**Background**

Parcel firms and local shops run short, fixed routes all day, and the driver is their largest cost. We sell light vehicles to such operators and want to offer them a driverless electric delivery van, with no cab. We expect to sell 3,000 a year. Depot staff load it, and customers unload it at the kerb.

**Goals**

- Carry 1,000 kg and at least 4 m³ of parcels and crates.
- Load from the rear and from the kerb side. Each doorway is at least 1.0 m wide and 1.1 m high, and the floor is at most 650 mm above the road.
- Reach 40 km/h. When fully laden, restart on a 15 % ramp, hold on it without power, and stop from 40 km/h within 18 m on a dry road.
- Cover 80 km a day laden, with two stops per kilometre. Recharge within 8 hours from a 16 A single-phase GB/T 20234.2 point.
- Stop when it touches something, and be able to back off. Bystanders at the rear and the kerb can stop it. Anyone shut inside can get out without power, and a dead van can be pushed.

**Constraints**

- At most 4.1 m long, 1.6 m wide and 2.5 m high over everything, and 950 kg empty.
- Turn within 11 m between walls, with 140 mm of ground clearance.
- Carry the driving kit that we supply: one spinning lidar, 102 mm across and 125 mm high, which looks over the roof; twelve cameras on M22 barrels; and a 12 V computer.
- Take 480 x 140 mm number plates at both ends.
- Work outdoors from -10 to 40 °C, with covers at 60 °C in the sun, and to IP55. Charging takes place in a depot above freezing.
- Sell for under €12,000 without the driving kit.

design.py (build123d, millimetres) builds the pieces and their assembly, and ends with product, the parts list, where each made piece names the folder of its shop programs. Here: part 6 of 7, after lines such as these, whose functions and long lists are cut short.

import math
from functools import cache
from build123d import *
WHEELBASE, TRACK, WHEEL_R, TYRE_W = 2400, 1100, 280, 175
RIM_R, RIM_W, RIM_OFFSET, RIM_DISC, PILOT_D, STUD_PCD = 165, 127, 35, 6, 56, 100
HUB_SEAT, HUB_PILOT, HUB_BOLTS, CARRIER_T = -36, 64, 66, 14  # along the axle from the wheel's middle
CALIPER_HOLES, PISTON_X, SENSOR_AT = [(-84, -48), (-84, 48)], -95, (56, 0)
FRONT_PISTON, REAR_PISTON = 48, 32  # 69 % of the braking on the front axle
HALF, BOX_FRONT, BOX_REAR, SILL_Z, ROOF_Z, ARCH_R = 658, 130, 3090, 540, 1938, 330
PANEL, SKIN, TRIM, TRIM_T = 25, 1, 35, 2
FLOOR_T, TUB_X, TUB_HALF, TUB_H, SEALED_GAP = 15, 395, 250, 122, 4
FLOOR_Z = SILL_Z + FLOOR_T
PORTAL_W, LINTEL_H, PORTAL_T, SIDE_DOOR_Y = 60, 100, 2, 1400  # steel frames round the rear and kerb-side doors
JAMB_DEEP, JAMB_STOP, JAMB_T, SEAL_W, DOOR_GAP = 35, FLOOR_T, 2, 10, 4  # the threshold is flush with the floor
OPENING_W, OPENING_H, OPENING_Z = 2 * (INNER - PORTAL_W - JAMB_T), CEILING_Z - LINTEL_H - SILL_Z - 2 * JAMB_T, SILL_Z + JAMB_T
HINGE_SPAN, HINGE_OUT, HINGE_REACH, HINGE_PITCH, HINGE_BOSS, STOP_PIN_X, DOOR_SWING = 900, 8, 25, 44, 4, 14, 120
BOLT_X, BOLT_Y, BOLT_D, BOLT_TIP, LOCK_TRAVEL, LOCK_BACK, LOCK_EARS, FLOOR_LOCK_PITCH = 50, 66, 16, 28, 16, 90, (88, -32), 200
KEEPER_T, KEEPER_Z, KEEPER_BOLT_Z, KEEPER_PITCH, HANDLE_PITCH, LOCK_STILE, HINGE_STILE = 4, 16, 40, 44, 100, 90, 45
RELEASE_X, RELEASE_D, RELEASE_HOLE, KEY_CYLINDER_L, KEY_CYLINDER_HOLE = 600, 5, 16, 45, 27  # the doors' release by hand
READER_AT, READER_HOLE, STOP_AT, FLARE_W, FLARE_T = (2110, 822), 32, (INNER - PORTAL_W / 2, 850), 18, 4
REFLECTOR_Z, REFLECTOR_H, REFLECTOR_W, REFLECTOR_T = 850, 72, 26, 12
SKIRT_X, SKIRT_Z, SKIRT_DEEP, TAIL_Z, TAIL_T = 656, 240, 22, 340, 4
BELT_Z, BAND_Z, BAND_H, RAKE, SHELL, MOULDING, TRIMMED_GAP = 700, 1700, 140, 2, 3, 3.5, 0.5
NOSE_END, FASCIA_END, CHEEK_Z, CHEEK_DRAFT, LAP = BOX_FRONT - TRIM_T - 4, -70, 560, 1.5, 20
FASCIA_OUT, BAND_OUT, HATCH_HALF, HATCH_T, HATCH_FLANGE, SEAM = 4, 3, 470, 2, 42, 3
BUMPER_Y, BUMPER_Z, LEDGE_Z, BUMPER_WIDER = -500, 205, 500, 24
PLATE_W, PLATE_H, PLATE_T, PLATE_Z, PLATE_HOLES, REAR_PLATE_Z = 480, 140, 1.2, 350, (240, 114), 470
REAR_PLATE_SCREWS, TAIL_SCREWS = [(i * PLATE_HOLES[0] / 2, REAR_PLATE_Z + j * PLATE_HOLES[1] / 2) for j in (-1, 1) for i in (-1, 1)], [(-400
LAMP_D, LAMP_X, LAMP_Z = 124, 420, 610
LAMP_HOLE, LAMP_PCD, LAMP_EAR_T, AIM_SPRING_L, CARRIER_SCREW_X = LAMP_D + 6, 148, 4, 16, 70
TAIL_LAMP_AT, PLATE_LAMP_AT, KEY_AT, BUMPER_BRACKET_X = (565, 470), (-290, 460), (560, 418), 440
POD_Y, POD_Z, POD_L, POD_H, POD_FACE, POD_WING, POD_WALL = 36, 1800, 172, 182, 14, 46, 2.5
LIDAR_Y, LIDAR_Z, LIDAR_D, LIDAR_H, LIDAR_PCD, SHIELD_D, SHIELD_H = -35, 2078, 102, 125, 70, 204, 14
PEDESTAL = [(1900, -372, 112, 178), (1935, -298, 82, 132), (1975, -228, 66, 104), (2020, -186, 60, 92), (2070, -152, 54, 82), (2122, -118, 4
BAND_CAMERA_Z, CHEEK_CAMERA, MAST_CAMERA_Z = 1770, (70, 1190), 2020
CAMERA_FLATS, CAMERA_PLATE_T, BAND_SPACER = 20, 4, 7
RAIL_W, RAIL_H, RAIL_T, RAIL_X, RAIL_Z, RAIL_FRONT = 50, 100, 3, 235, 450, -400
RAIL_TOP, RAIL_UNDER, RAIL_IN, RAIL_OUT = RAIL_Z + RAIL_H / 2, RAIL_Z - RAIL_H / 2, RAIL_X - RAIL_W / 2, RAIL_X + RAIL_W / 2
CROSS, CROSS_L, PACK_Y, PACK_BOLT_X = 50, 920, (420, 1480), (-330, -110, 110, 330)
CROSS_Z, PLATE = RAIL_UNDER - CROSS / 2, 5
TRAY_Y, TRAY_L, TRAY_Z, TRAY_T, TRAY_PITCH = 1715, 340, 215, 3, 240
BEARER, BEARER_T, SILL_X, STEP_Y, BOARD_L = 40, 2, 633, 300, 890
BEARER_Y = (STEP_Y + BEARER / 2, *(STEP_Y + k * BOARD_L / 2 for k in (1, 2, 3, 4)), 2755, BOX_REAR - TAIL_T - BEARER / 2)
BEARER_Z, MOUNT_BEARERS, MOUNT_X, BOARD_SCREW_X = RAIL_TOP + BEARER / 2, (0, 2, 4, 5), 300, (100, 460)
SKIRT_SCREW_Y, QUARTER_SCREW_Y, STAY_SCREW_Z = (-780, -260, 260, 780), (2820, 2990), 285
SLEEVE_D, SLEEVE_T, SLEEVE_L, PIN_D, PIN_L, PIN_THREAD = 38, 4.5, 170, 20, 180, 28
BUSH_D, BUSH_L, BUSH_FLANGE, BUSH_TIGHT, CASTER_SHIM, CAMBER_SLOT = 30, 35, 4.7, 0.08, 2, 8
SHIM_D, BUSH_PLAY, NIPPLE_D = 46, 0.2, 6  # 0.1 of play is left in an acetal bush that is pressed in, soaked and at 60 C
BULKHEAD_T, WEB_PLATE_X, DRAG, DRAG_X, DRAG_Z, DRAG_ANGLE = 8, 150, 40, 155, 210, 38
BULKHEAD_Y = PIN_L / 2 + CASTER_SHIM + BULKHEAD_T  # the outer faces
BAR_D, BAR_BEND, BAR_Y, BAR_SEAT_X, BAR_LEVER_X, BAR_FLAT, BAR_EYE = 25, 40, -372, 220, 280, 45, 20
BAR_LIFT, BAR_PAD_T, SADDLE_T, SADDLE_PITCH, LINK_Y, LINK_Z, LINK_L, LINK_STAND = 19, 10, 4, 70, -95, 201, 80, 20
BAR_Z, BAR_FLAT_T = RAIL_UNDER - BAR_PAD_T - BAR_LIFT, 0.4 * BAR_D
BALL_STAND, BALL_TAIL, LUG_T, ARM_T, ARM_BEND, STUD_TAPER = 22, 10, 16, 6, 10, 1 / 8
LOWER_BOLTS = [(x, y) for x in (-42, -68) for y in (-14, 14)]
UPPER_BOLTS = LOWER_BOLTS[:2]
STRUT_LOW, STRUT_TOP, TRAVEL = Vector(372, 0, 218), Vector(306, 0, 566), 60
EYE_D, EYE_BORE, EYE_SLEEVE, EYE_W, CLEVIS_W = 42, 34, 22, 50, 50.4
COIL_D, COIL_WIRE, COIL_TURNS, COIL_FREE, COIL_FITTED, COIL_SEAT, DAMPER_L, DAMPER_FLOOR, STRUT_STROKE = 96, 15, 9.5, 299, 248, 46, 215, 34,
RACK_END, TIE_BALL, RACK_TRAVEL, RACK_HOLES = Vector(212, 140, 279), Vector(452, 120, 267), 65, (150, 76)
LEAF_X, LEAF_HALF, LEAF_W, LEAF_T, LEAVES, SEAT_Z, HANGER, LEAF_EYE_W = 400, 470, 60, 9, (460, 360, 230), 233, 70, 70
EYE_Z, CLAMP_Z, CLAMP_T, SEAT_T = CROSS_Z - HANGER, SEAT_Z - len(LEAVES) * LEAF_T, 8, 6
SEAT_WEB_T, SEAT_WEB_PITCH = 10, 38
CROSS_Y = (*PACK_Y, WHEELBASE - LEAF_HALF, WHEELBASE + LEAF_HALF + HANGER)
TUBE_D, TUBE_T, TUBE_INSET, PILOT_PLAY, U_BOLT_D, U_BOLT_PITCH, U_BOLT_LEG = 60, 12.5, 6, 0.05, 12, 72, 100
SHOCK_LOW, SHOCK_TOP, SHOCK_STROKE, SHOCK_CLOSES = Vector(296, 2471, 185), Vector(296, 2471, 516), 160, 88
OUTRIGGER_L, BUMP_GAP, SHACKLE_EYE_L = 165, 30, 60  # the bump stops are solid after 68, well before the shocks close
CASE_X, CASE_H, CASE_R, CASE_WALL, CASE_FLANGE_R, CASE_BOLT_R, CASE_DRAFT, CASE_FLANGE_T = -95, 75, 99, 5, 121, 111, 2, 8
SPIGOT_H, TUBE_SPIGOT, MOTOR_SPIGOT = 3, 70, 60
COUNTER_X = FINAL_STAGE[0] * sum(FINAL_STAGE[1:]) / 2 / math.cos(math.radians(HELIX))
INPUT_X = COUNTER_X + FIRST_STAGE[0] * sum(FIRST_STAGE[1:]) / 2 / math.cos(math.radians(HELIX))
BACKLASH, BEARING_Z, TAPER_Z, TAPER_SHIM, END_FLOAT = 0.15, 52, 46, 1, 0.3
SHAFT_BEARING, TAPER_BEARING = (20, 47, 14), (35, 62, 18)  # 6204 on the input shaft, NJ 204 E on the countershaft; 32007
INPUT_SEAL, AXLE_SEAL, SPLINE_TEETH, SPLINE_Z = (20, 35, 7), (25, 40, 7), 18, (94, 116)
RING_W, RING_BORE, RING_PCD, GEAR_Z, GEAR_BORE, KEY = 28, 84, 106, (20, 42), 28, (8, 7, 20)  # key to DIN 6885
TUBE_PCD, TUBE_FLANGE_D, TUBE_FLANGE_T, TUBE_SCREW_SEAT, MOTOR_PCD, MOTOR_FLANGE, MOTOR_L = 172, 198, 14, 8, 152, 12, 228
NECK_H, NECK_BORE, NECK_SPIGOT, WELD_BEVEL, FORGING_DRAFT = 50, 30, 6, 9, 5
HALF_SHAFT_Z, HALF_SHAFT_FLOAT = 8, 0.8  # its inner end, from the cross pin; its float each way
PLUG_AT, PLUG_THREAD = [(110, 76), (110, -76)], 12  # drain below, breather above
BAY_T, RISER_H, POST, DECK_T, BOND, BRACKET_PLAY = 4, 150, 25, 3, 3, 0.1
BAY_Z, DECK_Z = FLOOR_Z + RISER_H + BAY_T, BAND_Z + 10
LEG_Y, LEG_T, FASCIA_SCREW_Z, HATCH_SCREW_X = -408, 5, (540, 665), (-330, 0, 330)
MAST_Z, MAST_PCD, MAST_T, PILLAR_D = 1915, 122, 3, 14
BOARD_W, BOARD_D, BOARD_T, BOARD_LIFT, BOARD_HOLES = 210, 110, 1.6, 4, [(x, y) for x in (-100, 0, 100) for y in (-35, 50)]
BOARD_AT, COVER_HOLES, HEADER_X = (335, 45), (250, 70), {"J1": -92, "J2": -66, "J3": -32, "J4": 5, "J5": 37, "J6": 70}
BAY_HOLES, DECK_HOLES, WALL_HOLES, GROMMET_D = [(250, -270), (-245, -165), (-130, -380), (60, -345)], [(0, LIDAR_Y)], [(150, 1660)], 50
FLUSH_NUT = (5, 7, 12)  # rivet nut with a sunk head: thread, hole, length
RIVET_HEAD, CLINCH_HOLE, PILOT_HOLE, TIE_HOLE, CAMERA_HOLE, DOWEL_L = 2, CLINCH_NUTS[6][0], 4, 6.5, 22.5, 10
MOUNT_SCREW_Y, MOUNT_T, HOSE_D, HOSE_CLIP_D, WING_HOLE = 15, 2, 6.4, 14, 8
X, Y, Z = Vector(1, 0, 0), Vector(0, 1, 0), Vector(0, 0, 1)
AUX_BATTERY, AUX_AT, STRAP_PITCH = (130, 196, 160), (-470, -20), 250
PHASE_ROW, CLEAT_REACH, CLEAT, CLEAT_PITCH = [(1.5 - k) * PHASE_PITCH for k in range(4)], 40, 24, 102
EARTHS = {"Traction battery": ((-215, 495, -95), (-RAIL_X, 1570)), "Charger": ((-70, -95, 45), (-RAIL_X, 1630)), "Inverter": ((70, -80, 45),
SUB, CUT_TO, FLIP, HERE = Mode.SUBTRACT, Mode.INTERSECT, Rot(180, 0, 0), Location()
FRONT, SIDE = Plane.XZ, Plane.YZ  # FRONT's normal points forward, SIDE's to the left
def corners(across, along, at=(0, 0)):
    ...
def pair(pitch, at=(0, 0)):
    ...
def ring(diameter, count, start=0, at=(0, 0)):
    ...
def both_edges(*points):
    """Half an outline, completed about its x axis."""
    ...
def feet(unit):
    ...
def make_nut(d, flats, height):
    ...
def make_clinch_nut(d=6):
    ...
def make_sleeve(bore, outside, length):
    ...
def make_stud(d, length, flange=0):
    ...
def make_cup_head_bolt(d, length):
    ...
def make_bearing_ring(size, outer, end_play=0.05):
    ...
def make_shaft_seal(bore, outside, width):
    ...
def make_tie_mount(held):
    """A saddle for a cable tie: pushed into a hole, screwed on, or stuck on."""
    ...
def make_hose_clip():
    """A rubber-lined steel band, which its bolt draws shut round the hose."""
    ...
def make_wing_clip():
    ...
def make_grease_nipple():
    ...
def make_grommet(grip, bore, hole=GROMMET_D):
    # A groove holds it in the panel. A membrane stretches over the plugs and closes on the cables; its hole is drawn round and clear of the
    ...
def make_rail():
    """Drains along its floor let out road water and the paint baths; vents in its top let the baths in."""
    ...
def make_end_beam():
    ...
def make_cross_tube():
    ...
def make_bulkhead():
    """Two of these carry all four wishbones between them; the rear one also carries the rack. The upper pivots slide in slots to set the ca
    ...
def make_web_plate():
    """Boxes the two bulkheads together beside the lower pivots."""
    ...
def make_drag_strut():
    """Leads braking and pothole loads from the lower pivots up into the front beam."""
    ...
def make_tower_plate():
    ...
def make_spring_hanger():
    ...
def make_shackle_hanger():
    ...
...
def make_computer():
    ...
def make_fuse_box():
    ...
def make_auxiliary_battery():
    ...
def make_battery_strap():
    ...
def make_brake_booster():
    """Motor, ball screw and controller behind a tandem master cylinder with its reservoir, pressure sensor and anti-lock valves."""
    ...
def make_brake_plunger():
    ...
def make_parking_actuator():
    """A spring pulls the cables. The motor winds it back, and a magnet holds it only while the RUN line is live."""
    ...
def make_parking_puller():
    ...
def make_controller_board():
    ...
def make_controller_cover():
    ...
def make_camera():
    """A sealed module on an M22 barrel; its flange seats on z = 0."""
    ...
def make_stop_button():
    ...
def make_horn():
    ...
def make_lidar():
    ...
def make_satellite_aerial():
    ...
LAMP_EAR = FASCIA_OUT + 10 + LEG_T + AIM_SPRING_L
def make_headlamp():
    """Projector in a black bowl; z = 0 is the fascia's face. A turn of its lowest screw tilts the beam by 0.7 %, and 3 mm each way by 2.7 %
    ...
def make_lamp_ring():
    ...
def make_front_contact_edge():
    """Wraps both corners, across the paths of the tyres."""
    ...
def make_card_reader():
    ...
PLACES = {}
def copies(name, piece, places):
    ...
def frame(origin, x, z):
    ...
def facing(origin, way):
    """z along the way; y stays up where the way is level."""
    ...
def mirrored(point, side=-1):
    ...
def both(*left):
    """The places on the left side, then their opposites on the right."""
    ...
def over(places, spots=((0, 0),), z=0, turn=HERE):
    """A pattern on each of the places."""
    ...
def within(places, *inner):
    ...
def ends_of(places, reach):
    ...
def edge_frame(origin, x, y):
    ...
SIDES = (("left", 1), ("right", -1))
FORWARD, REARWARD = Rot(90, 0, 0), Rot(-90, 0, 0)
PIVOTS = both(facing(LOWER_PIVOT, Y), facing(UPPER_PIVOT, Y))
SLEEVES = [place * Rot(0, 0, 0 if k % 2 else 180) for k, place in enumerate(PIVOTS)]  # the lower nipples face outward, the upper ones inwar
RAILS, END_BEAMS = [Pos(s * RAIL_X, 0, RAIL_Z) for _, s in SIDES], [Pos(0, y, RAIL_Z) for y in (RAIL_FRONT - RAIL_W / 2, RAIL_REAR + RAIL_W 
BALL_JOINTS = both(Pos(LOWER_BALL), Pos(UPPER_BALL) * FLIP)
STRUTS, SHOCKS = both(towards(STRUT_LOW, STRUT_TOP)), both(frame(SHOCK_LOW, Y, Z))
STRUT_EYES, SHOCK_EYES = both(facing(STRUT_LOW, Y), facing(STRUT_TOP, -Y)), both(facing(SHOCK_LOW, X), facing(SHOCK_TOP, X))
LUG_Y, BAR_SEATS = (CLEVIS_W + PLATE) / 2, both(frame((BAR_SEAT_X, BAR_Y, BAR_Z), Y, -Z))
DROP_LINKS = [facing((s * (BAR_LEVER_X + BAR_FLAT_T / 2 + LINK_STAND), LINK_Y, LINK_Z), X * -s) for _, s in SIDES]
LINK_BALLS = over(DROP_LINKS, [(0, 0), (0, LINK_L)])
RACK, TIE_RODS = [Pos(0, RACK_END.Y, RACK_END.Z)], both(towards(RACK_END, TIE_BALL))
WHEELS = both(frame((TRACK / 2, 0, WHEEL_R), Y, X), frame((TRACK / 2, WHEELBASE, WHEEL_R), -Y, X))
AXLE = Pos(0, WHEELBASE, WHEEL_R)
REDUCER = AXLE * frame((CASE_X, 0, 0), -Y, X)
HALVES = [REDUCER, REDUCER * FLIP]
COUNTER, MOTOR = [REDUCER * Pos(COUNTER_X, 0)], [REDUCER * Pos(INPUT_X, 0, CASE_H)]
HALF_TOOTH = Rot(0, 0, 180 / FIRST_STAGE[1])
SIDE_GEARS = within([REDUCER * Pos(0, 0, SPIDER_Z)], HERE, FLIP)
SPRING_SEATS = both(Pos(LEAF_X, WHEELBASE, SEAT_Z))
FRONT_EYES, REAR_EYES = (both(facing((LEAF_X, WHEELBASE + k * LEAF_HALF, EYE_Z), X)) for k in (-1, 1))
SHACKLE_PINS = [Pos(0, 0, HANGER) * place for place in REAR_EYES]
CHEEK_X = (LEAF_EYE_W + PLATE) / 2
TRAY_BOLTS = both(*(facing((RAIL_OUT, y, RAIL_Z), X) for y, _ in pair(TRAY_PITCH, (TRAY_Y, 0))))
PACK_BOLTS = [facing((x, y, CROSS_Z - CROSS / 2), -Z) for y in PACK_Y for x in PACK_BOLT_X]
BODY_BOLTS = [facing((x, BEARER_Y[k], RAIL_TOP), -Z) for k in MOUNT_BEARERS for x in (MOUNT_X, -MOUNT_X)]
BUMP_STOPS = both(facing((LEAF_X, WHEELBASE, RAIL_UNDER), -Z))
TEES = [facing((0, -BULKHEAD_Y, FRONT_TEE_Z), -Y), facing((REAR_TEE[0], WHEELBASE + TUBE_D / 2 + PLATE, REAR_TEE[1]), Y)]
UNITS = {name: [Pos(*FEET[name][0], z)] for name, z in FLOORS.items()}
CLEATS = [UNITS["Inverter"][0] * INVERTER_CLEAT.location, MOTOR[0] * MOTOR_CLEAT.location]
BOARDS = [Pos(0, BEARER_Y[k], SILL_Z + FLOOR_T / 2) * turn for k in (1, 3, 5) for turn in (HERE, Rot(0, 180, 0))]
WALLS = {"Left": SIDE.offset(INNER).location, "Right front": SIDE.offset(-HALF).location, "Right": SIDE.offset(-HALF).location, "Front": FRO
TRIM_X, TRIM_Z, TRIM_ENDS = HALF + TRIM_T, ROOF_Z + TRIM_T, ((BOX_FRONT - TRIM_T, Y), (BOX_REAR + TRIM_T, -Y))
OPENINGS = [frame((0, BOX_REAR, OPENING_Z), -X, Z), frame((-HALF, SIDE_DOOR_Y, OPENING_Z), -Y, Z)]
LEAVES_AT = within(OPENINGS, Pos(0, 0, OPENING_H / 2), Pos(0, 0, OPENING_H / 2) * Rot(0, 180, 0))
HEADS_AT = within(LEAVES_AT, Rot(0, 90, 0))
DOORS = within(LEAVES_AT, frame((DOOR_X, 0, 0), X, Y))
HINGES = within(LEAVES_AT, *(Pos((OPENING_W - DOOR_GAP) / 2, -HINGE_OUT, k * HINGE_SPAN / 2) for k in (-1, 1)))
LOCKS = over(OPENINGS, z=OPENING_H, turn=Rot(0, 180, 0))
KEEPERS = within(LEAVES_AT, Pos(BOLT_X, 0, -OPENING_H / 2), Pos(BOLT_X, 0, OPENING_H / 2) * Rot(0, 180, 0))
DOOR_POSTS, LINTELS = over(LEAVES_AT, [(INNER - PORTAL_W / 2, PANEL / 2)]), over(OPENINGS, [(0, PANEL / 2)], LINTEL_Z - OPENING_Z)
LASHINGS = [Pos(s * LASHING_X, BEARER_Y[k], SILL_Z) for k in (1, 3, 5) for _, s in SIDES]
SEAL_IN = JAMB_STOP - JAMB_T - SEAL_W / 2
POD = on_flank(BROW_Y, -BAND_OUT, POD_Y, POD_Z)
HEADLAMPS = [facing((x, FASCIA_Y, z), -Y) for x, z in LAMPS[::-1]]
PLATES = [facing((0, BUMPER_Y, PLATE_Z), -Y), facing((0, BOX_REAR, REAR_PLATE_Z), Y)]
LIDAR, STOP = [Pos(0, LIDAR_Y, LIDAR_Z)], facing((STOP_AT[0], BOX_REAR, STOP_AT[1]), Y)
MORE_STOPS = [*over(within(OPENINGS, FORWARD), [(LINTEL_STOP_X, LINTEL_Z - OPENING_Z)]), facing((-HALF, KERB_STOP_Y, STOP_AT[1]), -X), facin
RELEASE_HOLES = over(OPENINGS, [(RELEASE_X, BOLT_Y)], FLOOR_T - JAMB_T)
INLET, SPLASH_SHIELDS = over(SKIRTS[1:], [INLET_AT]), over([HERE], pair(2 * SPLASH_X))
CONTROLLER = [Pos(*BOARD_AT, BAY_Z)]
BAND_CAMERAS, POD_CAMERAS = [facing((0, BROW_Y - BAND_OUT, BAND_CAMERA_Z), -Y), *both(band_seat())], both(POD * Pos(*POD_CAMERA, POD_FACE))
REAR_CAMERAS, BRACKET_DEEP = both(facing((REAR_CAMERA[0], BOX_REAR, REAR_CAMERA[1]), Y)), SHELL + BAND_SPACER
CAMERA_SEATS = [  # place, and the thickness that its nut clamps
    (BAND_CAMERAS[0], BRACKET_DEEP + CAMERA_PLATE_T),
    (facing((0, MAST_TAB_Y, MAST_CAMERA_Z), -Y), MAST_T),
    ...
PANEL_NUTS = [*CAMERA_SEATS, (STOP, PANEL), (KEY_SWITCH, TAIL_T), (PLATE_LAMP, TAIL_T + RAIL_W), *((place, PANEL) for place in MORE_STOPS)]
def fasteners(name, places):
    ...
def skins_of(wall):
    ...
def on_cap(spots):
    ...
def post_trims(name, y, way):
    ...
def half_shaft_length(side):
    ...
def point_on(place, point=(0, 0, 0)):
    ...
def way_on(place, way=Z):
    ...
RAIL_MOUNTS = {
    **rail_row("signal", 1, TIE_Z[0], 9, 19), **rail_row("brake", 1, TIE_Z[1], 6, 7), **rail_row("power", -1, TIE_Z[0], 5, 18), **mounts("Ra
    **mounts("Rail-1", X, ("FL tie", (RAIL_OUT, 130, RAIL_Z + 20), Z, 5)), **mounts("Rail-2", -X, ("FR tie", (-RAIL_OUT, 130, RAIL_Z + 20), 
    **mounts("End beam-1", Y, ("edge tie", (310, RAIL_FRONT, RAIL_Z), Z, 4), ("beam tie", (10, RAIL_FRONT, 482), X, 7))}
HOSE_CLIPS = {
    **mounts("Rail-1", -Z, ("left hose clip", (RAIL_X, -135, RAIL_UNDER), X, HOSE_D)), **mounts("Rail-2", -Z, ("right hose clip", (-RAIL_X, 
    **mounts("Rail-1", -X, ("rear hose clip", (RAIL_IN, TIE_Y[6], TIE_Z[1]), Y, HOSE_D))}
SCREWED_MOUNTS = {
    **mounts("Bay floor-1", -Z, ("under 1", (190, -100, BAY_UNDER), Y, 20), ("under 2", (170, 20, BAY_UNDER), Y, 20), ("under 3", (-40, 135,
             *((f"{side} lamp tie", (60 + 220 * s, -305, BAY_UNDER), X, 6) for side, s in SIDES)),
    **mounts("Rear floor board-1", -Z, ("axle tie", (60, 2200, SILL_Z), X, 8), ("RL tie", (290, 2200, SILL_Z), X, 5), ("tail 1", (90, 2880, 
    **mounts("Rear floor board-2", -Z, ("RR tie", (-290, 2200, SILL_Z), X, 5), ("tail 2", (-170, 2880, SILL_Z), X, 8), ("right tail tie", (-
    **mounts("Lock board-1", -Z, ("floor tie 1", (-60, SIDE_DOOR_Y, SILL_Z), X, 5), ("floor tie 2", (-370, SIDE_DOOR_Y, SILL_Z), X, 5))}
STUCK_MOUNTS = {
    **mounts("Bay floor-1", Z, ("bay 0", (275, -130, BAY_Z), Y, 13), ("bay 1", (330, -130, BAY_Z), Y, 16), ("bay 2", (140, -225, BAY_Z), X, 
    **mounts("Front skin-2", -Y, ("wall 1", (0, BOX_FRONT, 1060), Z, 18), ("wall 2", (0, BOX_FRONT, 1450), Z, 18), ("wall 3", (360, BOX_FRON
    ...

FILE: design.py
def parking_cables():
    return [{"d": 8, "finish": "black rubber", "through": [["frame", point_on(UNITS["Parking actuator"][0], (105 * s, 0, -35)), X * s], ["frame", (290 * s, 2700, 335), -Y],
                                                          ["rear axle", point_on(WHEELS[2 * k + 1], CALIPER_PORT) + Vector(0, 14, -10), X * s]]} for k, (_, s) in enumerate(SIDES)]


if __name__ == "__main__":
    assembly = Compound(children=[
        *copies("Rail", make_rail(), RAILS),  # Rail

        *copies("End beam", make_end_beam(), END_BEAMS),  # End beam
        *copies("Cross tube", make_cross_tube(), [Pos(0, y, CROSS_Z) for y in CROSS_Y]),  # Cross tube
        *copies("Bulkhead", make_bulkhead(), [Pos(0, k * (BULKHEAD_Y - BULKHEAD_T / 2), 0) for k in (-1, 1)]),  # Bulkhead
        *copies("Web plate", make_web_plate(), both(Pos(WEB_PLATE_X, 0, 0))),  # Web plate
        *copies("Drag strut", make_drag_strut(), [DRAG_STRUT, Pos(-2 * DRAG_X, 0, 0) * DRAG_STRUT]),  # Drag strut
        *copies("Tower plate", make_tower_plate(), [Pos(0, k * LUG_Y, 0) for k in (-1, 1)]),  # Tower plate
        *copies("Spring hanger", make_spring_hanger(), [frame((s * LEAF_X + k * CHEEK_X, CROSS_Y[2], CROSS_Z), Y, X) for _, s in SIDES for k in (-1, 1)]),  # Spring hanger
        *copies("Shackle hanger", make_shackle_hanger(), [frame((s * LEAF_X + k * SHACKLE_EYE_L / 3, CROSS_Y[3], CROSS_Z), -Z, X) for _, s in SIDES for k in (-1, 1)]),  # Shackle hanger
        *copies("Shackle eye", make_shackle_eye(), over(SHACKLE_PINS, z=-SHACKLE_EYE_L / 2)),  # Shackle eye
        *copies("Outrigger", make_outrigger(), both(Pos(0, WHEELBASE, RAIL_Z))),  # Outrigger
        *copies("Shock bracket", make_shock_bracket(), [Pos(s * SHOCK_TOP.X + k * LUG_Y, WHEELBASE, 0) for _, s in SIDES for k in (-1, 1)]),  # Shock bracket
        *copies("Body mount", make_body_mount(), both(*(Pos(0, BEARER_Y[k], 0) for k in MOUNT_BEARERS))),  # Body mount
        *copies("Nose leg", make_nose_leg(), over([HERE], pair(2 * RAIL_X))),  # Nose leg
        *copies("Lamp carrier", make_lamp_carrier(), over([HERE], pair(2 * LAMP_X))),  # Lamp carrier
        *copies("Bumper bracket", make_bumper_bracket(), over([HERE], pair(PLATE_HOLES[0]) + pair(2 * BUMPER_BRACKET_X))),  # Bumper bracket
        *copies("Bumper beam", make_bumper_beam(), [HERE]),  # Bumper beam
        *copies("Tail beam", make_tail_beam(), [Pos(0, BOX_REAR - TAIL_T - POST / 2, RAIL_UNDER - POST)]),  # Tail beam
        *copies("Actuator plate", make_actuator_plate(), [Pos(0, 0, RAIL_UNDER)]),  # Actuator plate
        *copies("Earth stud", make_stud(8, 16, 18), over([HERE], [stud for _, stud in EARTHS.values()], RAIL_UNDER, FLIP)),  # Earth stud
        *fasteners("Earth nut", over(PLACES["Earth stud"], z=2.5)),  # Earth nut
        *fasteners("Tray rivet nut", TRAY_BOLTS),  # Tray rivet nut
        *fasteners("Stop rivet nut", BUMP_STOPS),  # Stop rivet nut
        *fasteners("Battery rivet nut", PACK_BOLTS),  # Battery rivet nut
        *copies("Beam rivet nut", make_sleeve(*FLUSH_NUT), over([FORWARD], TAIL_SCREWS + REAR_PLATE_SCREWS[:2], TAIL_T - BOX_REAR)),  # Beam rivet nut
        *copies("Rail tie mount", make_tie_mount("pushed"), [place for place, *_ in RAIL_MOUNTS.values()]),  # Rail tie mount
        *copies("Hose clip", make_hose_clip(), [place for place, *_ in HOSE_CLIPS.values()]),  # Hose clip
        *copies("Clip rivet nut", make_sleeve(*FLUSH_NUT), over(PLACES["Hose clip"], [(0, MOUNT_SCREW_Y)], turn=FLIP)),  # Clip rivet nut
        *fasteners("Clip bolt", over(PLACES["Hose clip"], [(0, MOUNT_SCREW_Y)], MOUNT_T)),  # Clip bolt
        *copies("Bump stop", make_bump_stop(), over(BUMP_STOPS, z=RIVET_HEAD)),  # Bump stop

        *copies("Lower arm", make_lower_arm(), both(HERE)),  # Lower arm
        *copies("Upper arm", make_upper_arm(), within([Pos(0, 0, UPPER_ARM_Z)], HERE, Rot(0, 180, 0))),  # Upper arm
        *copies("Pivot sleeve", make_pivot_sleeve(), SLEEVES),  # Pivot sleeve
        *copies("Pivot bush", make_flanged_bush(BUSH_L, BUSH_PLAY), ends_of(PIVOTS, SLEEVE_L / 2)),  # Pivot bush
        *copies("Pivot seal", make_pivot_seal(), PLACES["Pivot bush"]),  # Pivot seal
        *copies("Grease nipple", make_grease_nipple(), within(SLEEVES, facing(X * SLEEVE_D / 2, X))),  # Grease nipple
        *copies("Pivot pin", make_pivot_pin(), PIVOTS),  # Pivot pin
        *copies("Caster shim", make_sleeve(12.5, SHIM_D, CASTER_SHIM), ends_of(PIVOTS, PIN_L / 2)),  # Caster shim
        *fasteners("Pivot bolt", ends_of(PIVOTS, BULKHEAD_Y)),  # Pivot bolt
        *copies("Strut lug", make_strut_lug(), both(*(Pos(STRUT_LOW + Y * k * LUG_Y) for k in (-1, 1)))),  # Strut lug
        *copies("Lower ball joint", make_ball_joint(LOWER_BOLTS), BALL_JOINTS[0::2]),  # Lower ball joint
        *copies("Lower ball stud", make_ball_stud(27, 14), BALL_JOINTS[0::2]),  # Lower ball stud
        *fasteners("Lower joint bolt", over(BALL_JOINTS[0::2], LOWER_BOLTS, -BALL_TAIL - ARM_T, FLIP)),  # Lower joint bolt
        *copies("Upper ball joint", make_ball_joint(UPPER_BOLTS), BALL_JOINTS[1::2]),  # Upper ball joint
        *copies("Upper ball stud", make_ball_stud(27, 14), BALL_JOINTS[1::2]),  # Upper ball stud
        *fasteners("Upper joint bolt", over(BALL_JOINTS[1::2], UPPER_BOLTS, -BALL_TAIL - CLAMP_T, FLIP)),  # Upper joint bolt
        *fasteners("Ball stud nut", over(BALL_JOINTS, z=BALL_STAND + LUG_T)),  # Ball stud nut
        *copies("Left knuckle", make_left_knuckle(), [HERE]),  # Left knuckle
        *copies("Right knuckle", make_right_knuckle(), [HERE]),  # Right knuckle
        *copies("Strut tube", make_damper_tube(True), STRUTS),  # Strut tube
        *copies("Strut rod", make_damper_rod((STRUT_TOP - STRUT_LOW).length, STRUT_STROKE, True), STRUTS),  # Strut rod
        *copies("Coil spring", make_coil_spring(), over(STRUTS, z=COIL_SEAT)),  # Coil spring
        *copies("Damper bush", make_damper_bush(), STRUT_EYES + SHOCK_EYES),  # Damper bush
        *copies("Damper sleeve", make_sleeve(12.2, EYE_SLEEVE, EYE_W), over(STRUT_EYES + SHOCK_EYES, z=-EYE_W / 2)),  # Damper sleeve
        *fasteners("Damper bolt", over(STRUT_EYES + SHOCK_EYES, z=CLEVIS_W / 2 + PLATE)),  # Damper bolt
        *fasteners("Damper nut", over(STRUT_EYES + SHOCK_EYES, z=-CLEVIS_W / 2 - PLATE, turn=FLIP)),  # Damper nut
        *copies("Anti-roll bar", make_anti_roll_bar(), [HERE]),  # Anti-roll bar
        *copies("Bar pad", make_bar_pad(), BAR_SEATS),  # Bar pad
        *copies("Bar bush", make_bar_bush(), BAR_SEATS),  # Bar bush
        *copies("Bar saddle", make_bar_saddle(), BAR_SEATS),  # Bar saddle
        *fasteners("Saddle bolt", over(BAR_SEATS, pair(SADDLE_PITCH), SADDLE_T - BAR_LIFT)),  # Saddle bolt
        *copies("Link lug", make_link_lug(), [Pos(s * BAR_LEVER_X, LINK_Y, LINK_Z) for _, s in SIDES]),  # Link lug
        *copies("Drop link", make_drop_link(), DROP_LINKS),  # Drop link
        *copies("Link stud", make_link_stud(), LINK_BALLS),  # Link stud
        *fasteners("Link nut", over(LINK_BALLS, z=LINK_STAND + BAR_FLAT_T)),  # Link nut

        *copies("Rack housing", make_rack_housing(), RACK),  # Rack housing
        *copies("Rack bar", make_rack_bar(), RACK),  # Rack bar
        *copies("Steering pinion", make_steering_pinion(), RACK),  # Steering pinion
        *copies("Steering motor", make_steering_motor(), RACK),  # Steering motor
        *copies("Steering rotor", make_steering_rotor(), RACK),  # Steering rotor
        *fasteners("Rack bolt", over(within(RACK, FORWARD), corners(*RACK_HOLES), BULKHEAD_T - RACK_FOOT)),  # Rack bolt
        *copies("Tie rod", make_tie_rod(), TIE_RODS),  # Tie rod
        *copies("Bellows", make_bellows(), both(RACK[0] * SIDE.location)),  # Bellows
        *copies("Tie rod lock nut", make_nut(14, 21, 7), over(TIE_RODS, z=TIE_L - 67)),  # Tie rod lock nut
        *copies("Tie rod end", make_tie_rod_end(), both(TIE_RODS[0] * frame(Z * TIE_L, Z, X))),  # Tie rod end
        *copies("Tie rod stud", make_ball_stud(22, 12), both(Pos(TIE_BALL) * FLIP)),  # Tie rod stud
        *fasteners("Tie rod stud nut", over(both(Pos(TIE_BALL) * FLIP), z=BALL_STAND + LUG_T)),  # Tie rod stud nut

        *copies("Hub housing", make_hub_housing(), WHEELS),  # Hub housing
        *copies("Hub flange", make_hub_flange(), WHEELS),  # Hub flange
        *fasteners("Hub screw", over(WHEELS, corners(HUB_BOLTS, HUB_BOLTS), HUB_SEAT - CARRIER_T, FLIP)),  # Hub screw
        *copies("Brake disc", make_brake_disc(), WHEELS),  # Brake disc
        *copies("Front caliper", make_caliper(FRONT_PISTON), WHEELS[0::2]),  # Front caliper
        *copies("Rear caliper", make_caliper(REAR_PISTON), WHEELS[1::2]),  # Rear caliper
        *fasteners("Caliper screw", over(WHEELS, CALIPER_HOLES, HUB_SEAT - CARRIER_T, FLIP)),  # Caliper screw
        *copies("Speed sensor", make_speed_sensor(), over(WHEELS, [SENSOR_AT], HUB_SEAT - CARRIER_T, FLIP)),  # Speed sensor
        *copies("Rim", make_rim(), WHEELS),  # Rim
        *copies("Tyre", make_tyre(), WHEELS),  # Tyre
        *copies("Wheel nut", make_nut(12, 19, 16), over(WHEELS, ring(STUD_PCD, 4), RIM_OFFSET + RIM_DISC)),  # Wheel nut
        *copies("Brake tee", make_brake_tee(), TEES),  # Brake tee
        *fasteners("Tee bolt", over(TEES, z=16)),  # Tee bolt
        *fasteners("Tee nut", over(TEES[:1], z=-BULKHEAD_T, turn=FLIP) + over(TEES[1:], z=-PLATE, turn=FLIP)),  # Tee nut

        *copies("Motor side case", make_motor_side_case(), HALVES[:1]),  # Motor side case
        *copies("Far side case", make_far_side_case(), HALVES[1:]),  # Far side case
        *copies("Dowel", make_sleeve(0, 6, DOWEL_L), over([REDUCER], CASE_DOWELS, -DOWEL_L / 2)),  # Dowel
        *fasteners("Case bolt", over(HALVES[:1], CASE_BOLTS, CASE_FLANGE_T)),  # Case bolt
        *fasteners("Case nut", over(HALVES[:1], CASE_BOLTS, -CASE_FLANGE_T, FLIP)),  # Case nut
        *copies("Bearing outer ring", make_bearing_ring(SHAFT_BEARING, True), over(HALVES, [(INPUT_X, 0)], BEARING_Z)),  # Bearing outer ring
        *copies("Bearing inner ring", make_bearing_ring(SHAFT_BEARING, False), over(HALVES, [(INPUT_X, 0)], BEARING_Z)),  # Bearing inner ring
        *copies("Roller outer ring", make_bearing_ring(SHAFT_BEARING, True, END_FLOAT / 2), over(HALVES, [(COUNTER_X, 0)], BEARING_Z)),  # Roller outer ring
        *copies("Roller inner ring", make_bearing_ring(SHAFT_BEARING, False), over(HALVES, [(COUNTER_X, 0)], BEARING_Z)),  # Roller inner ring
        *copies("Bearing shim", make_sleeve(TAPER_BEARING[1] - CAGE_RELIEF, TAPER_BEARING[1] - 0.2, TAPER_SHIM), over(HALVES, z=TAPER_Z + TAPER_BEARING[2])),  # Bearing shim
        *copies("Taper bearing cup", make_bearing_ring(TAPER_BEARING, True), over(HALVES, z=TAPER_Z)),  # Taper bearing cup
        *copies("Taper bearing cone", make_bearing_ring(TAPER_BEARING, False), over(HALVES, z=TAPER_Z)),  # Taper bearing cone
        *copies("Input shaft", make_input_shaft(), over([REDUCER], [(INPUT_X, 0)], turn=HALF_TOOTH)),  # Input shaft
        *copies("Countershaft", make_countershaft(), COUNTER),  # Countershaft
        *copies("Counter gear", make_counter_gear(), COUNTER),  # Counter gear
        *copies("Key", make_key(), COUNTER),  # Key
        *copies("Ring gear", make_ring_gear(), [REDUCER]),  # Ring gear
        *fasteners("Ring gear bolt", over([REDUCER], ring(RING_PCD, 6), -RING_W / 2 - 10, FLIP)),  # Ring gear bolt
        *copies("Differential carrier", make_differential_carrier(), [REDUCER]),  # Differential carrier
        *copies("Side gear", make_side_gear(), SIDE_GEARS),  # Side gear
        *copies("Long half shaft", make_half_shaft(half_shaft_length(1)), over(SIDE_GEARS[:1], z=HALF_SHAFT_Z)),  # Long half shaft
        *copies("Short half shaft", make_half_shaft(half_shaft_length(-1)), over(SIDE_GEARS[1:], z=HALF_SHAFT_Z)),  # Short half shaft
        *copies("Axle seal", make_shaft_seal(*AXLE_SEAL), over(HALVES, z=CASE_H + SPIGOT_H - AXLE_SEAL[2])),  # Axle seal
        *copies("Input seal", make_shaft_seal(*INPUT_SEAL), over(MOTOR, z=SPIGOT_H - INPUT_SEAL[2])),  # Input seal
        *copies("Drain plug", make_oil_plug(False), over([REDUCER], PLUG_AT[:1], -CASE_H, FLIP)),  # Drain plug
        *copies("Breather", make_oil_plug(True), over([REDUCER], PLUG_AT[1:], -CASE_H, FLIP)),  # Breather
        *copies("Motor stator", make_motor_stator(), MOTOR),  # Motor stator
        *copies("Motor rotor", make_motor_rotor(), within(MOTOR, HALF_TOOTH)),  # Motor rotor
        *fasteners("Motor screw", over([REDUCER], MOTOR_BOLTS, CASE_H + MOTOR_FLANGE)),  # Motor screw
        *copies("Long axle tube", make_long_axle_tube(), over(HALVES[:1], z=CASE_H + NECK_H)),  # Long axle tube
        *copies("Short axle tube", make_short_axle_tube(), over(HALVES[1:], z=CASE_H + NECK_H)),  # Short axle tube
        *copies("Tube flange", make_tube_flange(), over(HALVES, z=CASE_H)),  # Tube flange
        *fasteners("Axle tube screw", over(HALVES, TUBE_BOLTS, CASE_H + TUBE_SCREW_SEAT)),  # Axle tube screw
        *copies("Axle end", make_axle_end(), WHEELS[1::2]),  # Axle end
        *copies("Spring seat", make_spring_seat(), SPRING_SEATS),  # Spring seat
        *copies("Seat web", make_seat_web(), over(SPRING_SEATS, pair(SEAT_WEB_PITCH))),  # Seat web
        *copies("Shock lug", make_shock_lug(), over([frame(mirrored(SHOCK_LOW, s), X, AXLE.position - mirrored(SHOCK_LOW, 0)) for _, s in SIDES], pair(2 * LUG_Y))),  # Shock lug
        *copies("Tee tab", make_tee_tab(), [Pos(TEES[1].position - Y * PLATE / 2)]),  # Tee tab

        *copies("Leaf spring", make_leaf_spring(), SPRING_SEATS),  # Leaf spring
        *copies("U-bolt", make_u_bolt(), over(SPRING_SEATS, pair(U_BOLT_PITCH), WHEEL_R - SEAT_Z)),  # U-bolt
        *copies("Clamp plate", make_clamp_plate(), over(SPRING_SEATS, z=CLAMP_Z - SEAT_Z)),  # Clamp plate
        *fasteners("U-bolt nut", over(SPRING_SEATS, corners(U_BOLT_PITCH, 2 * U_BOLT_R), CLAMP_Z - SEAT_Z - CLAMP_T, FLIP)),  # U-bolt nut
        *copies("Shackle plate", make_shackle_plate(), [facing(eye.position + X * k * CHEEK_X, X) for eye in REAR_EYES for k in (-1, 1)]),  # Shackle plate
        *copies("Shackle bush", make_flanged_bush(SHACKLE_EYE_L / 2 - 2), ends_of(SHACKLE_PINS, SHACKLE_EYE_L / 2)),  # Shackle bush
        *copies("Shackle sleeve", make_sleeve(12.2, PIN_D, LEAF_EYE_W), over(SHACKLE_PINS, z=-LEAF_EYE_W / 2)),  # Shackle sleeve
        *fasteners("Spring bolt", over(FRONT_EYES + REAR_EYES + SHACKLE_PINS, z=LEAF_EYE_W / 2 + PLATE)),  # Spring bolt
        *fasteners("Spring nut", over(FRONT_EYES + REAR_EYES + SHACKLE_PINS, z=-LEAF_EYE_W / 2 - PLATE, turn=FLIP)),  # Spring nut
        *copies("Shock tube", make_damper_tube(False), SHOCKS),  # Shock tube
        *copies("Shock rod", make_damper_rod((SHOCK_TOP - SHOCK_LOW).length, SHOCK_CLOSES, False), SHOCKS),  # Shock rod

        *copies("Parking actuator", make_parking_actuator(), UNITS["Parking actuator"]),  # Parking actuator
        *copies("Parking puller", make_parking_puller(), UNITS["Parking actuator"]),  # Parking puller
        *fasteners("Actuator bolt", over([HERE], feet("Parking actuator"), RAIL_UNDER + PLATE)),  # Actuator bolt
        *copies("Power tray", make_power_tray(), [HERE]),  # Power tray
        *fasteners("Tray bolt", over(TRAY_BOLTS, z=RIVET_HEAD + TRAY_T)),  # Tray bolt
        *copies("Inverter", make_inverter(), UNITS["Inverter"]),  # Inverter
        *copies("Charger", make_charger(), UNITS["Charger"]),  # Charger
        *fasteners("Power unit bolt", over([HERE], feet("Inverter") + feet("Charger"), TRAY_Z, FLIP)),  # Power unit bolt
        *copies("Cable cleat", make_cable_cleat(), CLEATS),  # Cable cleat
        *fasteners("Cleat bolt", over(CLEATS, CLEAT_BOLTS, CLEAT)),  # Cleat bolt
        *copies("Traction battery", make_traction_battery(), [Pos(0, sum(PACK_Y) / 2, CROSS_Z - CROSS / 2 - RIVET_HEAD)]),  # Traction battery
        *fasteners("Battery bolt", over(PACK_BOLTS, z=RIVET_HEAD + PACK_FLANGE)),  # Battery bolt

        *copies("Bearer", make_bearer(), [Pos(0, y, BEARER_Z) for y in BEARER_Y]),  # Bearer
        *copies("Short bearer", make_short_bearer(), [Pos(0, WHEELBASE - 60, BEARER_Z)]),  # Short bearer
        *copies("Side sill", make_side_sill(), [Pos(SILL_X, 0, BEARER_Z), Pos(-SILL_X, 0, BEARER_Z) * Rot(0, 180, 0)]),  # Side sill
        *copies("Rear sill", make_rear_sill(), PLACES["Side sill"]),  # Rear sill
        *copies("Skirt stay", make_skirt_stay(), both(*(Pos(SILL_X + (BEARER - POST) / 2, WHEELBASE / 2 + y) for y in SKIRT_SCREW_Y))),  # Skirt stay
        *copies("Inlet bracket", make_inlet_bracket(), over(INLET, z=-SHELL)),  # Inlet bracket
        *copies("Door post", make_door_post(), [DOOR_POSTS[0], *DOOR_POSTS[2:]]),  # Door post
        *copies("Button post", make_door_post(button=True), DOOR_POSTS[1:2]),  # Button post
        *copies("Rear lintel", make_lintel(cameras=True), LINTELS[:1]),  # Rear lintel
        *copies("Side lintel", make_lintel(), LINTELS[1:]),  # Side lintel
        *copies("Camera key plate", make_camera_key_plate(), over(REAR_CAMERAS, z=-PANEL, turn=FLIP)),  # Camera key plate
        *fasteners("Lashing rivet nut", LASHINGS),  # Lashing rivet nut
        *fasteners("Lock rivet nut", over(within(LOCKS, FORWARD), LOCK_SCREWS, -PANEL, FLIP)),  # Lock rivet nut
        *fasteners("Body rivet nut", BODY_BOLTS),  # Body rivet nut
        *copies("Plate rivet nut", make_sleeve(*FLUSH_NUT), over([FORWARD], REAR_PLATE_SCREWS[2:], TAIL_T - BOX_REAR)),  # Plate rivet nut
        *fasteners("Body bolt", over(BODY_BOLTS, z=RIVET_HEAD + PLATE)),  # Body bolt
        *copies("Floor board", make_floor_board(), BOARDS[0:4:2]),  # Floor board
        *copies("Threshold board", make_threshold_board(), BOARDS[1:2]),  # Threshold board
        *copies("Lock board", make_lock_board(), BOARDS[3:4]),  # Lock board
        *copies("Rear floor board", make_rear_floor_board(), BOARDS[4:]),  # Rear floor board
        *fasteners("Floor screw", [Pos(place.position + Z * FLOOR_T / 2) for place in over(BOARDS, [(x, 0) for x in BOARD_SCREW_X])]),  # Floor screw
        *copies("Lashing ring", make_lashing_ring(), over(LASHINGS, z=RIVET_HEAD)),  # Lashing ring
        *fasteners("Lashing bolt", over(LASHINGS, z=RIVET_HEAD + 3)),  # Lashing bolt
        *copies("Wheel tub", make_wheel_tub(), both(Pos(0, WHEELBASE, FLOOR_Z))),  # Wheel tub
        *copies("Tub seam", make_tub_seam(), PLACES["Wheel tub"]),  # Tub seam
        *copies("Floor seam", make_floor_seam(), [Pos(0, 0, SILL_Z)]),  # Floor seam
        *copies("Floor grommet", make_grommet(FLOOR_T, RELEASE_D, RELEASE_HOLE), RELEASE_HOLES),  # Floor grommet
        *copies("Blind grommet", make_grommet(FLOOR_T, 0, RELEASE_HOLE), both(RELEASE_HOLES[0])[1:]),  # Blind grommet
        *copies("Riser", make_riser(), [Pos(0, STEP_Y + POST / 2, FLOOR_Z + RISER_H / 2)]),  # Riser
        *copies("Left lining", make_lining("Left"), skins_of("Left")[:1]),  # Left lining
        *copies("Left skin", make_skin("Left"), skins_of("Left")[1:]),  # Left skin
        *copies("Left core", make_core("Left core"), [WALLS["Left"]]),  # Left core
        *copies("Left front core", make_core("Left front core"), [WALLS["Left"]]),  # Left front core
        *copies("Right lining", make_lining("Right"), skins_of("Right")[1:]),  # Right lining
        *copies("Right skin", make_skin("Right"), skins_of("Right")[:1]),  # Right skin
        *copies("Right core", make_core("Right core"), [WALLS["Right"]]),  # Right core
        *copies("Front skin", make_skin("Front"), skins_of("Front")),  # Front skin
        *copies("Front core", make_core("Front core"), [WALLS["Front"]]),  # Front core
        *copies("Right front skin", make_skin("Right front"), skins_of("Right front")),  # Right front skin
        *copies("Right front core", make_core("Right front core"), [WALLS["Right front"]]),  # Right front core
        *copies("Front arch core", make_core("Front arch core"), [WALLS["Left"], WALLS["Right"]]),  # Front arch core
        *copies("Rear arch core", make_core("Rear arch core"), [WALLS["Left"], WALLS["Right"]]),  # Rear arch core
        *copies("Quarter core", make_core("Quarter core"), [WALLS["Left"], WALLS["Right"]]),  # Quarter core
        *copies("Roof skin", make_skin("Roof"), skins_of("Roof")),  # Roof skin
        *copies("Roof core", make_core("Roof core"), over([WALLS["Roof"]], [(0, k * ROOF_BOARD) for k in range(ROOF_BOARDS)])),  # Roof core
        *copies("Roof side trim", make_trim("Roof side trim"), [edge_frame((s * TRIM_X, (BOX_FRONT + BOX_REAR) / 2, TRIM_Z), X * -s, -Z) for _, s in SIDES]),  # Roof side trim
        *copies("Roof end trim", make_trim("Roof end trim"), [edge_frame((0, y, TRIM_Z), way, -Z) for y, way in TRIM_ENDS]),  # Roof end trim
        *copies("Front post trim", make_trim("Front post trim"), post_trims("Front post trim", *TRIM_ENDS[0])),  # Front post trim
        *copies("Rear post trim", make_trim("Rear post trim"), post_trims("Rear post trim", *TRIM_ENDS[1])),  # Rear post trim
        *copies("Left front flare", make_arch_flare(True), [HERE]),  # Left front flare
        *copies("Right front flare", make_arch_flare(True, -1), [HERE]),  # Right front flare
        *copies("Rear flare", make_arch_flare(False), both(Pos(0, WHEELBASE, 0))),  # Rear flare
        *copies("Well strip", make_well_strip(), PLACES["Rear flare"]),  # Well strip
        *copies("Side reflector", make_side_reflector(), both(frame((TRIM_X, BOX_REAR + TRIM_T - TRIM / 2, REFLECTOR_Z), Z, X))),  # Side reflector

        *copies("Upright jamb", make_jamb(OPENING_H), within(LEAVES_AT, edge_frame((OPENING_W / 2 + JAMB_T, JAMB_DEEP, 0), -X, -Y))),  # Upright jamb

        *copies("Cross jamb", make_jamb(OPENING_W), within(HEADS_AT, edge_frame((OPENING_H / 2 + JAMB_T, JAMB_DEEP, 0), -X, -Y))),  # Cross jamb
        *copies("Upright seal", make_seal("Upright seal"), over(LEAVES_AT, [(OPENING_W / 2 - SEAL_IN, JAMB_DEEP - JAMB_T - SEAL_T / 2)])),  # Upright seal
        *copies("Cross seal", make_seal("Cross seal"), over(HEADS_AT, [(OPENING_H / 2 - SEAL_IN, JAMB_DEEP - JAMB_T - SEAL_T / 2)])),  # Cross seal
        *copies("Door pan", make_door_pan(), DOORS),  # Door pan
        *copies("Door core", make_door_core(), DOORS),  # Door core
        *copies("Door liner", make_door_liner(), DOORS),  # Door liner
        *copies("Lock stile", make_lock_stile(), DOORS),  # Lock stile
        *copies("Hinge stile", make_hinge_stile(), DOORS),  # Hinge stile
        *copies("Meeting seal", make_seal("Meeting seal"), over(LEAVES_AT[0::2], [((DOOR_GAP - EDGE_SEAL_T) / 2, PANEL - SKIN - SEAL_W / 2)], turn=Rot(0, 0, 90))),  # Meeting seal
        *copies("Hinge base", make_hinge_leaf(True), HINGES),  # Hinge base
        *copies("Hinge leaf", make_hinge_leaf(False), HINGES),  # Hinge leaf
        *copies("Stop pin", make_sleeve(0, 6, DOWEL_L), over(HINGES, [(STOP_PIN_X, DOWEL_L / 2)], turn=FORWARD)),  # Stop pin
        *fasteners("Hinge bolt", over(within(HINGES, REARWARD), hinge_holes(-1), HINGE_OUT + PANEL)),  # Hinge bolt
        *fasteners("Post bolt", over(within(HINGES, REARWARD), hinge_holes(1), HINGE_OUT + PORTAL_T)),  # Post bolt
        *copies("Door handle", make_door_handle(), over(LEAVES_AT, [(BOLT_X, 0)])),  # Door handle
        *copies("Keeper", make_keeper(), KEEPERS),  # Keeper
        *fasteners("Handle screw", over(within(LEAVES_AT, REARWARD), both_edges((BOLT_X, HANDLE_PITCH / 2)), PANEL)),  # Handle screw
        *copies("Keeper bolt", make_cup_head_bolt(6, 40), over(within(KEEPERS, FORWARD), KEEPER_BOLTS)),  # Keeper bolt
        *fasteners("Keeper nut", over(within(KEEPERS, FORWARD), KEEPER_BOLTS, -PANEL - KEEPER_T, FLIP)),  # Keeper nut
        *copies("Lock", make_lock(), LOCKS),  # Lock
        *copies("Latch", make_latch(), over(LOCKS, LOCK_BOLTS)),  # Latch
        *copies("Key cylinder", make_key_cylinder(), over(within(LOCKS, FORWARD), KEY_CYLINDER_AT)),  # Key cylinder
        *copies("Floor lock", make_floor_lock(), OPENINGS),  # Floor lock
        *copies("Lock bolt", make_lock_bolt(), OPENINGS),  # Lock bolt
        *fasteners("Lock screw", over(within(LOCKS, FORWARD), LOCK_SCREWS, -JAMB_DEEP - 2, FLIP)),  # Lock screw
        *fasteners("Floor lock screw", over(OPENINGS, pair(FLOOR_LOCK_PITCH, (0, BOLT_Y)), FLOOR_T - JAMB_T)),  # Floor lock screw
        *copies("Card reader", make_card_reader(), both(facing((HALF, *READER_AT), X))),  # Card reader
        *copies("Stop button", make_stop_button(), [STOP, *MORE_STOPS]),  # Stop button

        *copies("Bay floor", make_bay_floor(), [HERE]),  # Bay floor
        *copies("Hoop post", make_hoop_post(RAKE), over([Pos(0, raked(HOOP_Z) + SHELL + BOND + POST / 2, HOOP_Z)], pair(-2 * HOOP_X), turn=Rot(-RAKE, 0, 0))),  # Hoop post
        *copies("Rear hoop post", make_hoop_post(0), both(Pos(REAR_POST_X, BOX_FRONT - POST / 2, HOOP_Z))),  # Rear hoop post
        *copies("Sensor deck", make_sensor_deck(), [HERE]),  # Sensor deck
        *copies("Lidar bracket", make_lidar_bracket(), [HERE]),  # Lidar bracket
        *copies("Head rail", make_head_rail(), [HATCH.location * Pos(*HEAD_RAIL)]),  # Head rail
        *copies("Band bracket", make_camera_bracket(BAND_CAMERA_Z), over([facing(place.position, way_on(place)) for place in BAND_CAMERAS], z=-BRACKET_DEEP)),  # Band bracket
        *copies("Pod bracket", make_camera_bracket(POD_Z + POD_CAMERA[1]), over([facing(place.position, way_on(place)) for place in POD_CAMERAS], z=-POD_FACE - BRACKET_DEEP)),  # Pod bracket
        *copies("Cheek bracket", make_cheek_bracket(), within([Pos(0, 0, CHEEK_CAMERA[1])], HERE, Rot(0, 180, 0))),  # Cheek bracket
        *copies("Splash shield", make_splash_shield(), SPLASH_SHIELDS),  # Splash shield
        *fasteners("Splash screw", over(SPLASH_SHIELDS, SPLASH_SCREWS, BAY_Z - BAY_T - SPLASH_T, FLIP)),  # Splash screw
        *fasteners("Leg bolt", over([HERE], pair(2 * RAIL_X, (0, LEG_Y)), BAY_Z)),  # Leg bolt
        *fasteners("Leg nut", over([HERE], pair(2 * RAIL_X, (0, LEG_Y)), BAY_Z - BAY_T - LEG_T, FLIP)),  # Leg nut
        *copies("Grommet", make_grommet(BAY_T, 24), over([HERE], BAY_HOLES, BAY_Z)),  # Grommet
        *copies("Deck grommet", make_grommet(DECK_T, GROMMET_D - 6), over([HERE], DECK_HOLES, DECK_Z + DECK_T)),  # Deck grommet
        *copies("Wall grommet", make_grommet(PANEL, GROMMET_D - 6), over([FORWARD], WALL_HOLES, -BOX_FRONT)),  # Wall grommet
        *copies("Tie mount", make_tie_mount("stuck"), [place for place, *_ in STUCK_MOUNTS.values()]),  # Tie mount
        *copies("Screwed tie mount", make_tie_mount("screwed"), [place for place, *_ in SCREWED_MOUNTS.values()]),  # Screwed tie mount
        *fasteners("Tie mount screw", over(PLACES["Screwed tie mount"], [(0, MOUNT_SCREW_Y)], MOUNT_T)),  # Tie mount screw
        *copies("Computer", make_computer(), UNITS["Computer"]),  # Computer
        *copies("Fuse box", make_fuse_box(), UNITS["Fuse box"]),  # Fuse box
        *copies("Brake booster", make_brake_booster(), UNITS["Brake booster"]),  # Brake booster
        *copies("Brake plunger", make_brake_plunger(), UNITS["Brake booster"]),  # Brake plunger
        *copies("Satellite aerial", make_satellite_aerial(), UNITS["Satellite aerial"]),  # Satellite aerial
        *copies("Horn", make_horn(), UNITS["Horn"]),  # Horn
        *fasteners("Bay unit bolt", over([HERE], feet("Computer") + feet("Fuse box") + feet("Brake booster"), BAY_Z - BAY_T, FLIP)
                   + over([HERE], feet("Satellite aerial"), DECK_Z, FLIP) + over([HERE], feet("Horn"), BAY_Z)),  # Bay unit bolt
        *copies("Auxiliary battery", make_auxiliary_battery(), [Pos(*AUX_AT, BAY_Z)]),  # Auxiliary battery
        *copies("Battery strap", make_battery_strap(), [Pos(*AUX_AT, BAY_Z)]),  # Battery strap
        *fasteners("Strap bolt", over([HERE], STRAP_BOLTS, BAY_Z + 2)),  # Strap bolt
        *copies("Strap nut", make_clinch_nut(), over([HERE], STRAP_BOLTS, BAY_Z - BAY_T, FLIP)),  # Strap nut
        *copies("Standoff", make_sleeve(3, 4.2, BAY_T + BOARD_LIFT), over(CONTROLLER, BOARD_HOLES, -BAY_T)),  # Standoff
        *copies("Controller board", make_controller_board(), over(CONTROLLER, z=BOARD_LIFT)),  # Controller board
        *fasteners("Board screw", over(CONTROLLER, BOARD_HOLES, BOARD_LIFT + BOARD_T)),  # Board screw
        *copies("Controller cover", make_controller_cover(), CONTROLLER),  # Controller cover
        *fasteners("Cover screw", over(CONTROLLER, corners(*COVER_HOLES), POD_WALL)),  # Cover screw

        *copies("Left cheek", make_left_cheek(), [HERE]),  # Left cheek
        *copies("Right cheek", make_right_cheek(), [HERE]),  # Right cheek
        *copies("Left cheek bead", make_cheek_bead(1), [HERE]),  # Left cheek bead
        *copies("Right cheek bead", make_cheek_bead(-1), [HERE]),  # Right cheek bead
        *copies("Front panel", make_front_panel(), [HERE]),  # Front panel
        *copies("Panel rivet nut", make_sleeve(*FLUSH_NUT), over([HATCH.location * FORWARD], HATCH_SCREWS, -HATCH_T - DOOR_GAP, FLIP)),  # Panel rivet nut
        *fasteners("Panel screw", over([HATCH.location * FORWARD], HATCH_SCREWS)),  # Panel screw
        *copies("Panel stud", make_stud(6, 20), over([HERE], HATCH_STUDS, BAY_Z - BAY_T)),  # Panel stud
        *copies("Panel gasket", make_panel_gasket(), [Pos(*HATCH_STUDS[1], BAY_Z), HATCH.location * FORWARD * Pos(*HATCH_SCREWS[1], -HATCH_T - DOOR_GAP)]),  # Panel gasket
        *copies("Panel seal", make_seal("Panel seal"), over([HATCH.location], pair(POST + EDGE_SEAL_T - 2 * HOOP_X, (0, 12)), -POST, Rot(0, 0, 90))),  # Panel seal
        *copies("Band", make_band(), [HERE]),  # Band
        *copies("Left pod", make_left_pod(), [POD]),  # Left pod
        *copies("Right pod", make_right_pod(), [both(POD)[1] * Rot(0, 0, 180)]),  # Right pod
        *copies("Roof cap", make_roof_cap(), [HERE]),  # Roof cap
        *copies("Cap seam", make_nose_seam(True), [Pos(0, NOSE_END + BEAD_W / 2)]),  # Cap seam
        *copies("Cheek seam", make_nose_seam(False), both(Pos(0, NOSE_END + BEAD_W / 2))),  # Cheek seam
        *copies("Pillar grommet", make_grommet(SHELL, PILLAR_D - 1, PILLAR_HOLE), on_cap(PILLARS)),  # Pillar grommet
        *copies("Cap grommet", make_grommet(SHELL, 14, CAP_HOLE), on_cap(DECK_HOLES)),  # Cap grommet
        *copies("Bracket clinch nut", make_clinch_nut(), over([HERE], PILLARS, MAST_Z - MAST_T, FLIP)),  # Bracket clinch nut
        *copies("Pillar", make_pillar(), over([HERE], PILLARS, MAST_Z)),  # Pillar
        *copies("Lidar plate", make_lidar_plate(), [HERE]),  # Lidar plate
        *fasteners("Pillar screw", over([HERE], PILLARS, LIDAR_Z)),  # Pillar screw
        *copies("Lidar", make_lidar(), LIDAR),  # Lidar
        *fasteners("Lidar screw", over(LIDAR, ring(LIDAR_PCD, 3, 30), -MAST_T, FLIP)),  # Lidar screw
        *copies("Pedestal", make_pedestal(), [HERE]),  # Pedestal
        *copies("Pedestal post", make_pedestal_post(), over([HERE], PEDESTAL_POSTS, LIDAR_Z)),  # Pedestal post
        *copies("Post nut", make_clinch_nut(4), over([HERE], PEDESTAL_POSTS, LIDAR_Z - MAST_T, FLIP)),  # Post nut
        *fasteners("Post screw", over([HERE], PEDESTAL_POSTS, PEDESTAL[-1][0])),  # Post screw
        *copies("Lidar shield", make_lidar_shield(), over(LIDAR, z=LIDAR_H)),  # Lidar shield
        *fasteners("Shield screw", over(LIDAR, ring(LIDAR_PCD, 3, 30), LIDAR_H + SHIELD_T)),  # Shield screw
        *copies("Camera", make_camera(), [place for place, _ in CAMERA_SEATS]),  # Camera
        *copies("Band spacer", make_sleeve(CAMERA_HOLE, 34, BAND_SPACER), over(BAND_CAMERAS, z=-BRACKET_DEEP)),  # Band spacer
        *copies("Pod spacer", make_sleeve(CAMERA_HOLE, 34, POD_FACE + BRACKET_DEEP - POD_WALL), over(POD_CAMERAS, z=-POD_FACE - BRACKET_DEEP)),  # Pod spacer
        *copies("Panel nut", make_nut(22, 27, 5), [place * Pos(0, 0, -grip) * FLIP for place, grip in PANEL_NUTS]),  # Panel nut
        *copies("Fascia", make_fascia(), [HERE]),  # Fascia
        *fasteners("Fascia screw", over([FORWARD], FASCIA_SCREWS, -FASCIA_Y)),  # Fascia screw
        *copies("Wing clip", make_wing_clip(), both(*wing_clips())),  # Wing clip
        *copies("Headlamp", make_headlamp(), HEADLAMPS),  # Headlamp
        *copies("Lamp ring", make_lamp_ring(), HEADLAMPS),  # Lamp ring
        *copies("Aiming spring", make_sleeve(6.2, 9, AIM_SPRING_L), over(HEADLAMPS, AIM_SCREWS, -LAMP_EAR)),  # Aiming spring
        *fasteners("Headlamp screw", over(HEADLAMPS, AIM_SCREWS, -LAMP_EAR - LAMP_EAR_T, FLIP)),  # Headlamp screw
        *copies("Bumper", make_bumper(), [HERE]),  # Bumper
        *copies("Number plate", make_number_plate(), PLATES),  # Number plate
        *fasteners("Front plate screw", over(PLATES[:1], corners(*PLATE_HOLES), PLATE_T)),  # Front plate screw
        *fasteners("Rear plate screw", over(PLATES[1:], corners(*PLATE_HOLES), PLATE_T)),  # Rear plate screw
        *fasteners("Bumper screw", over([FORWARD], BUMPER_SCREWS, -BUMPER_Y)),  # Bumper screw
        *copies("Front contact edge", make_front_contact_edge(), [HERE]),  # Front contact edge
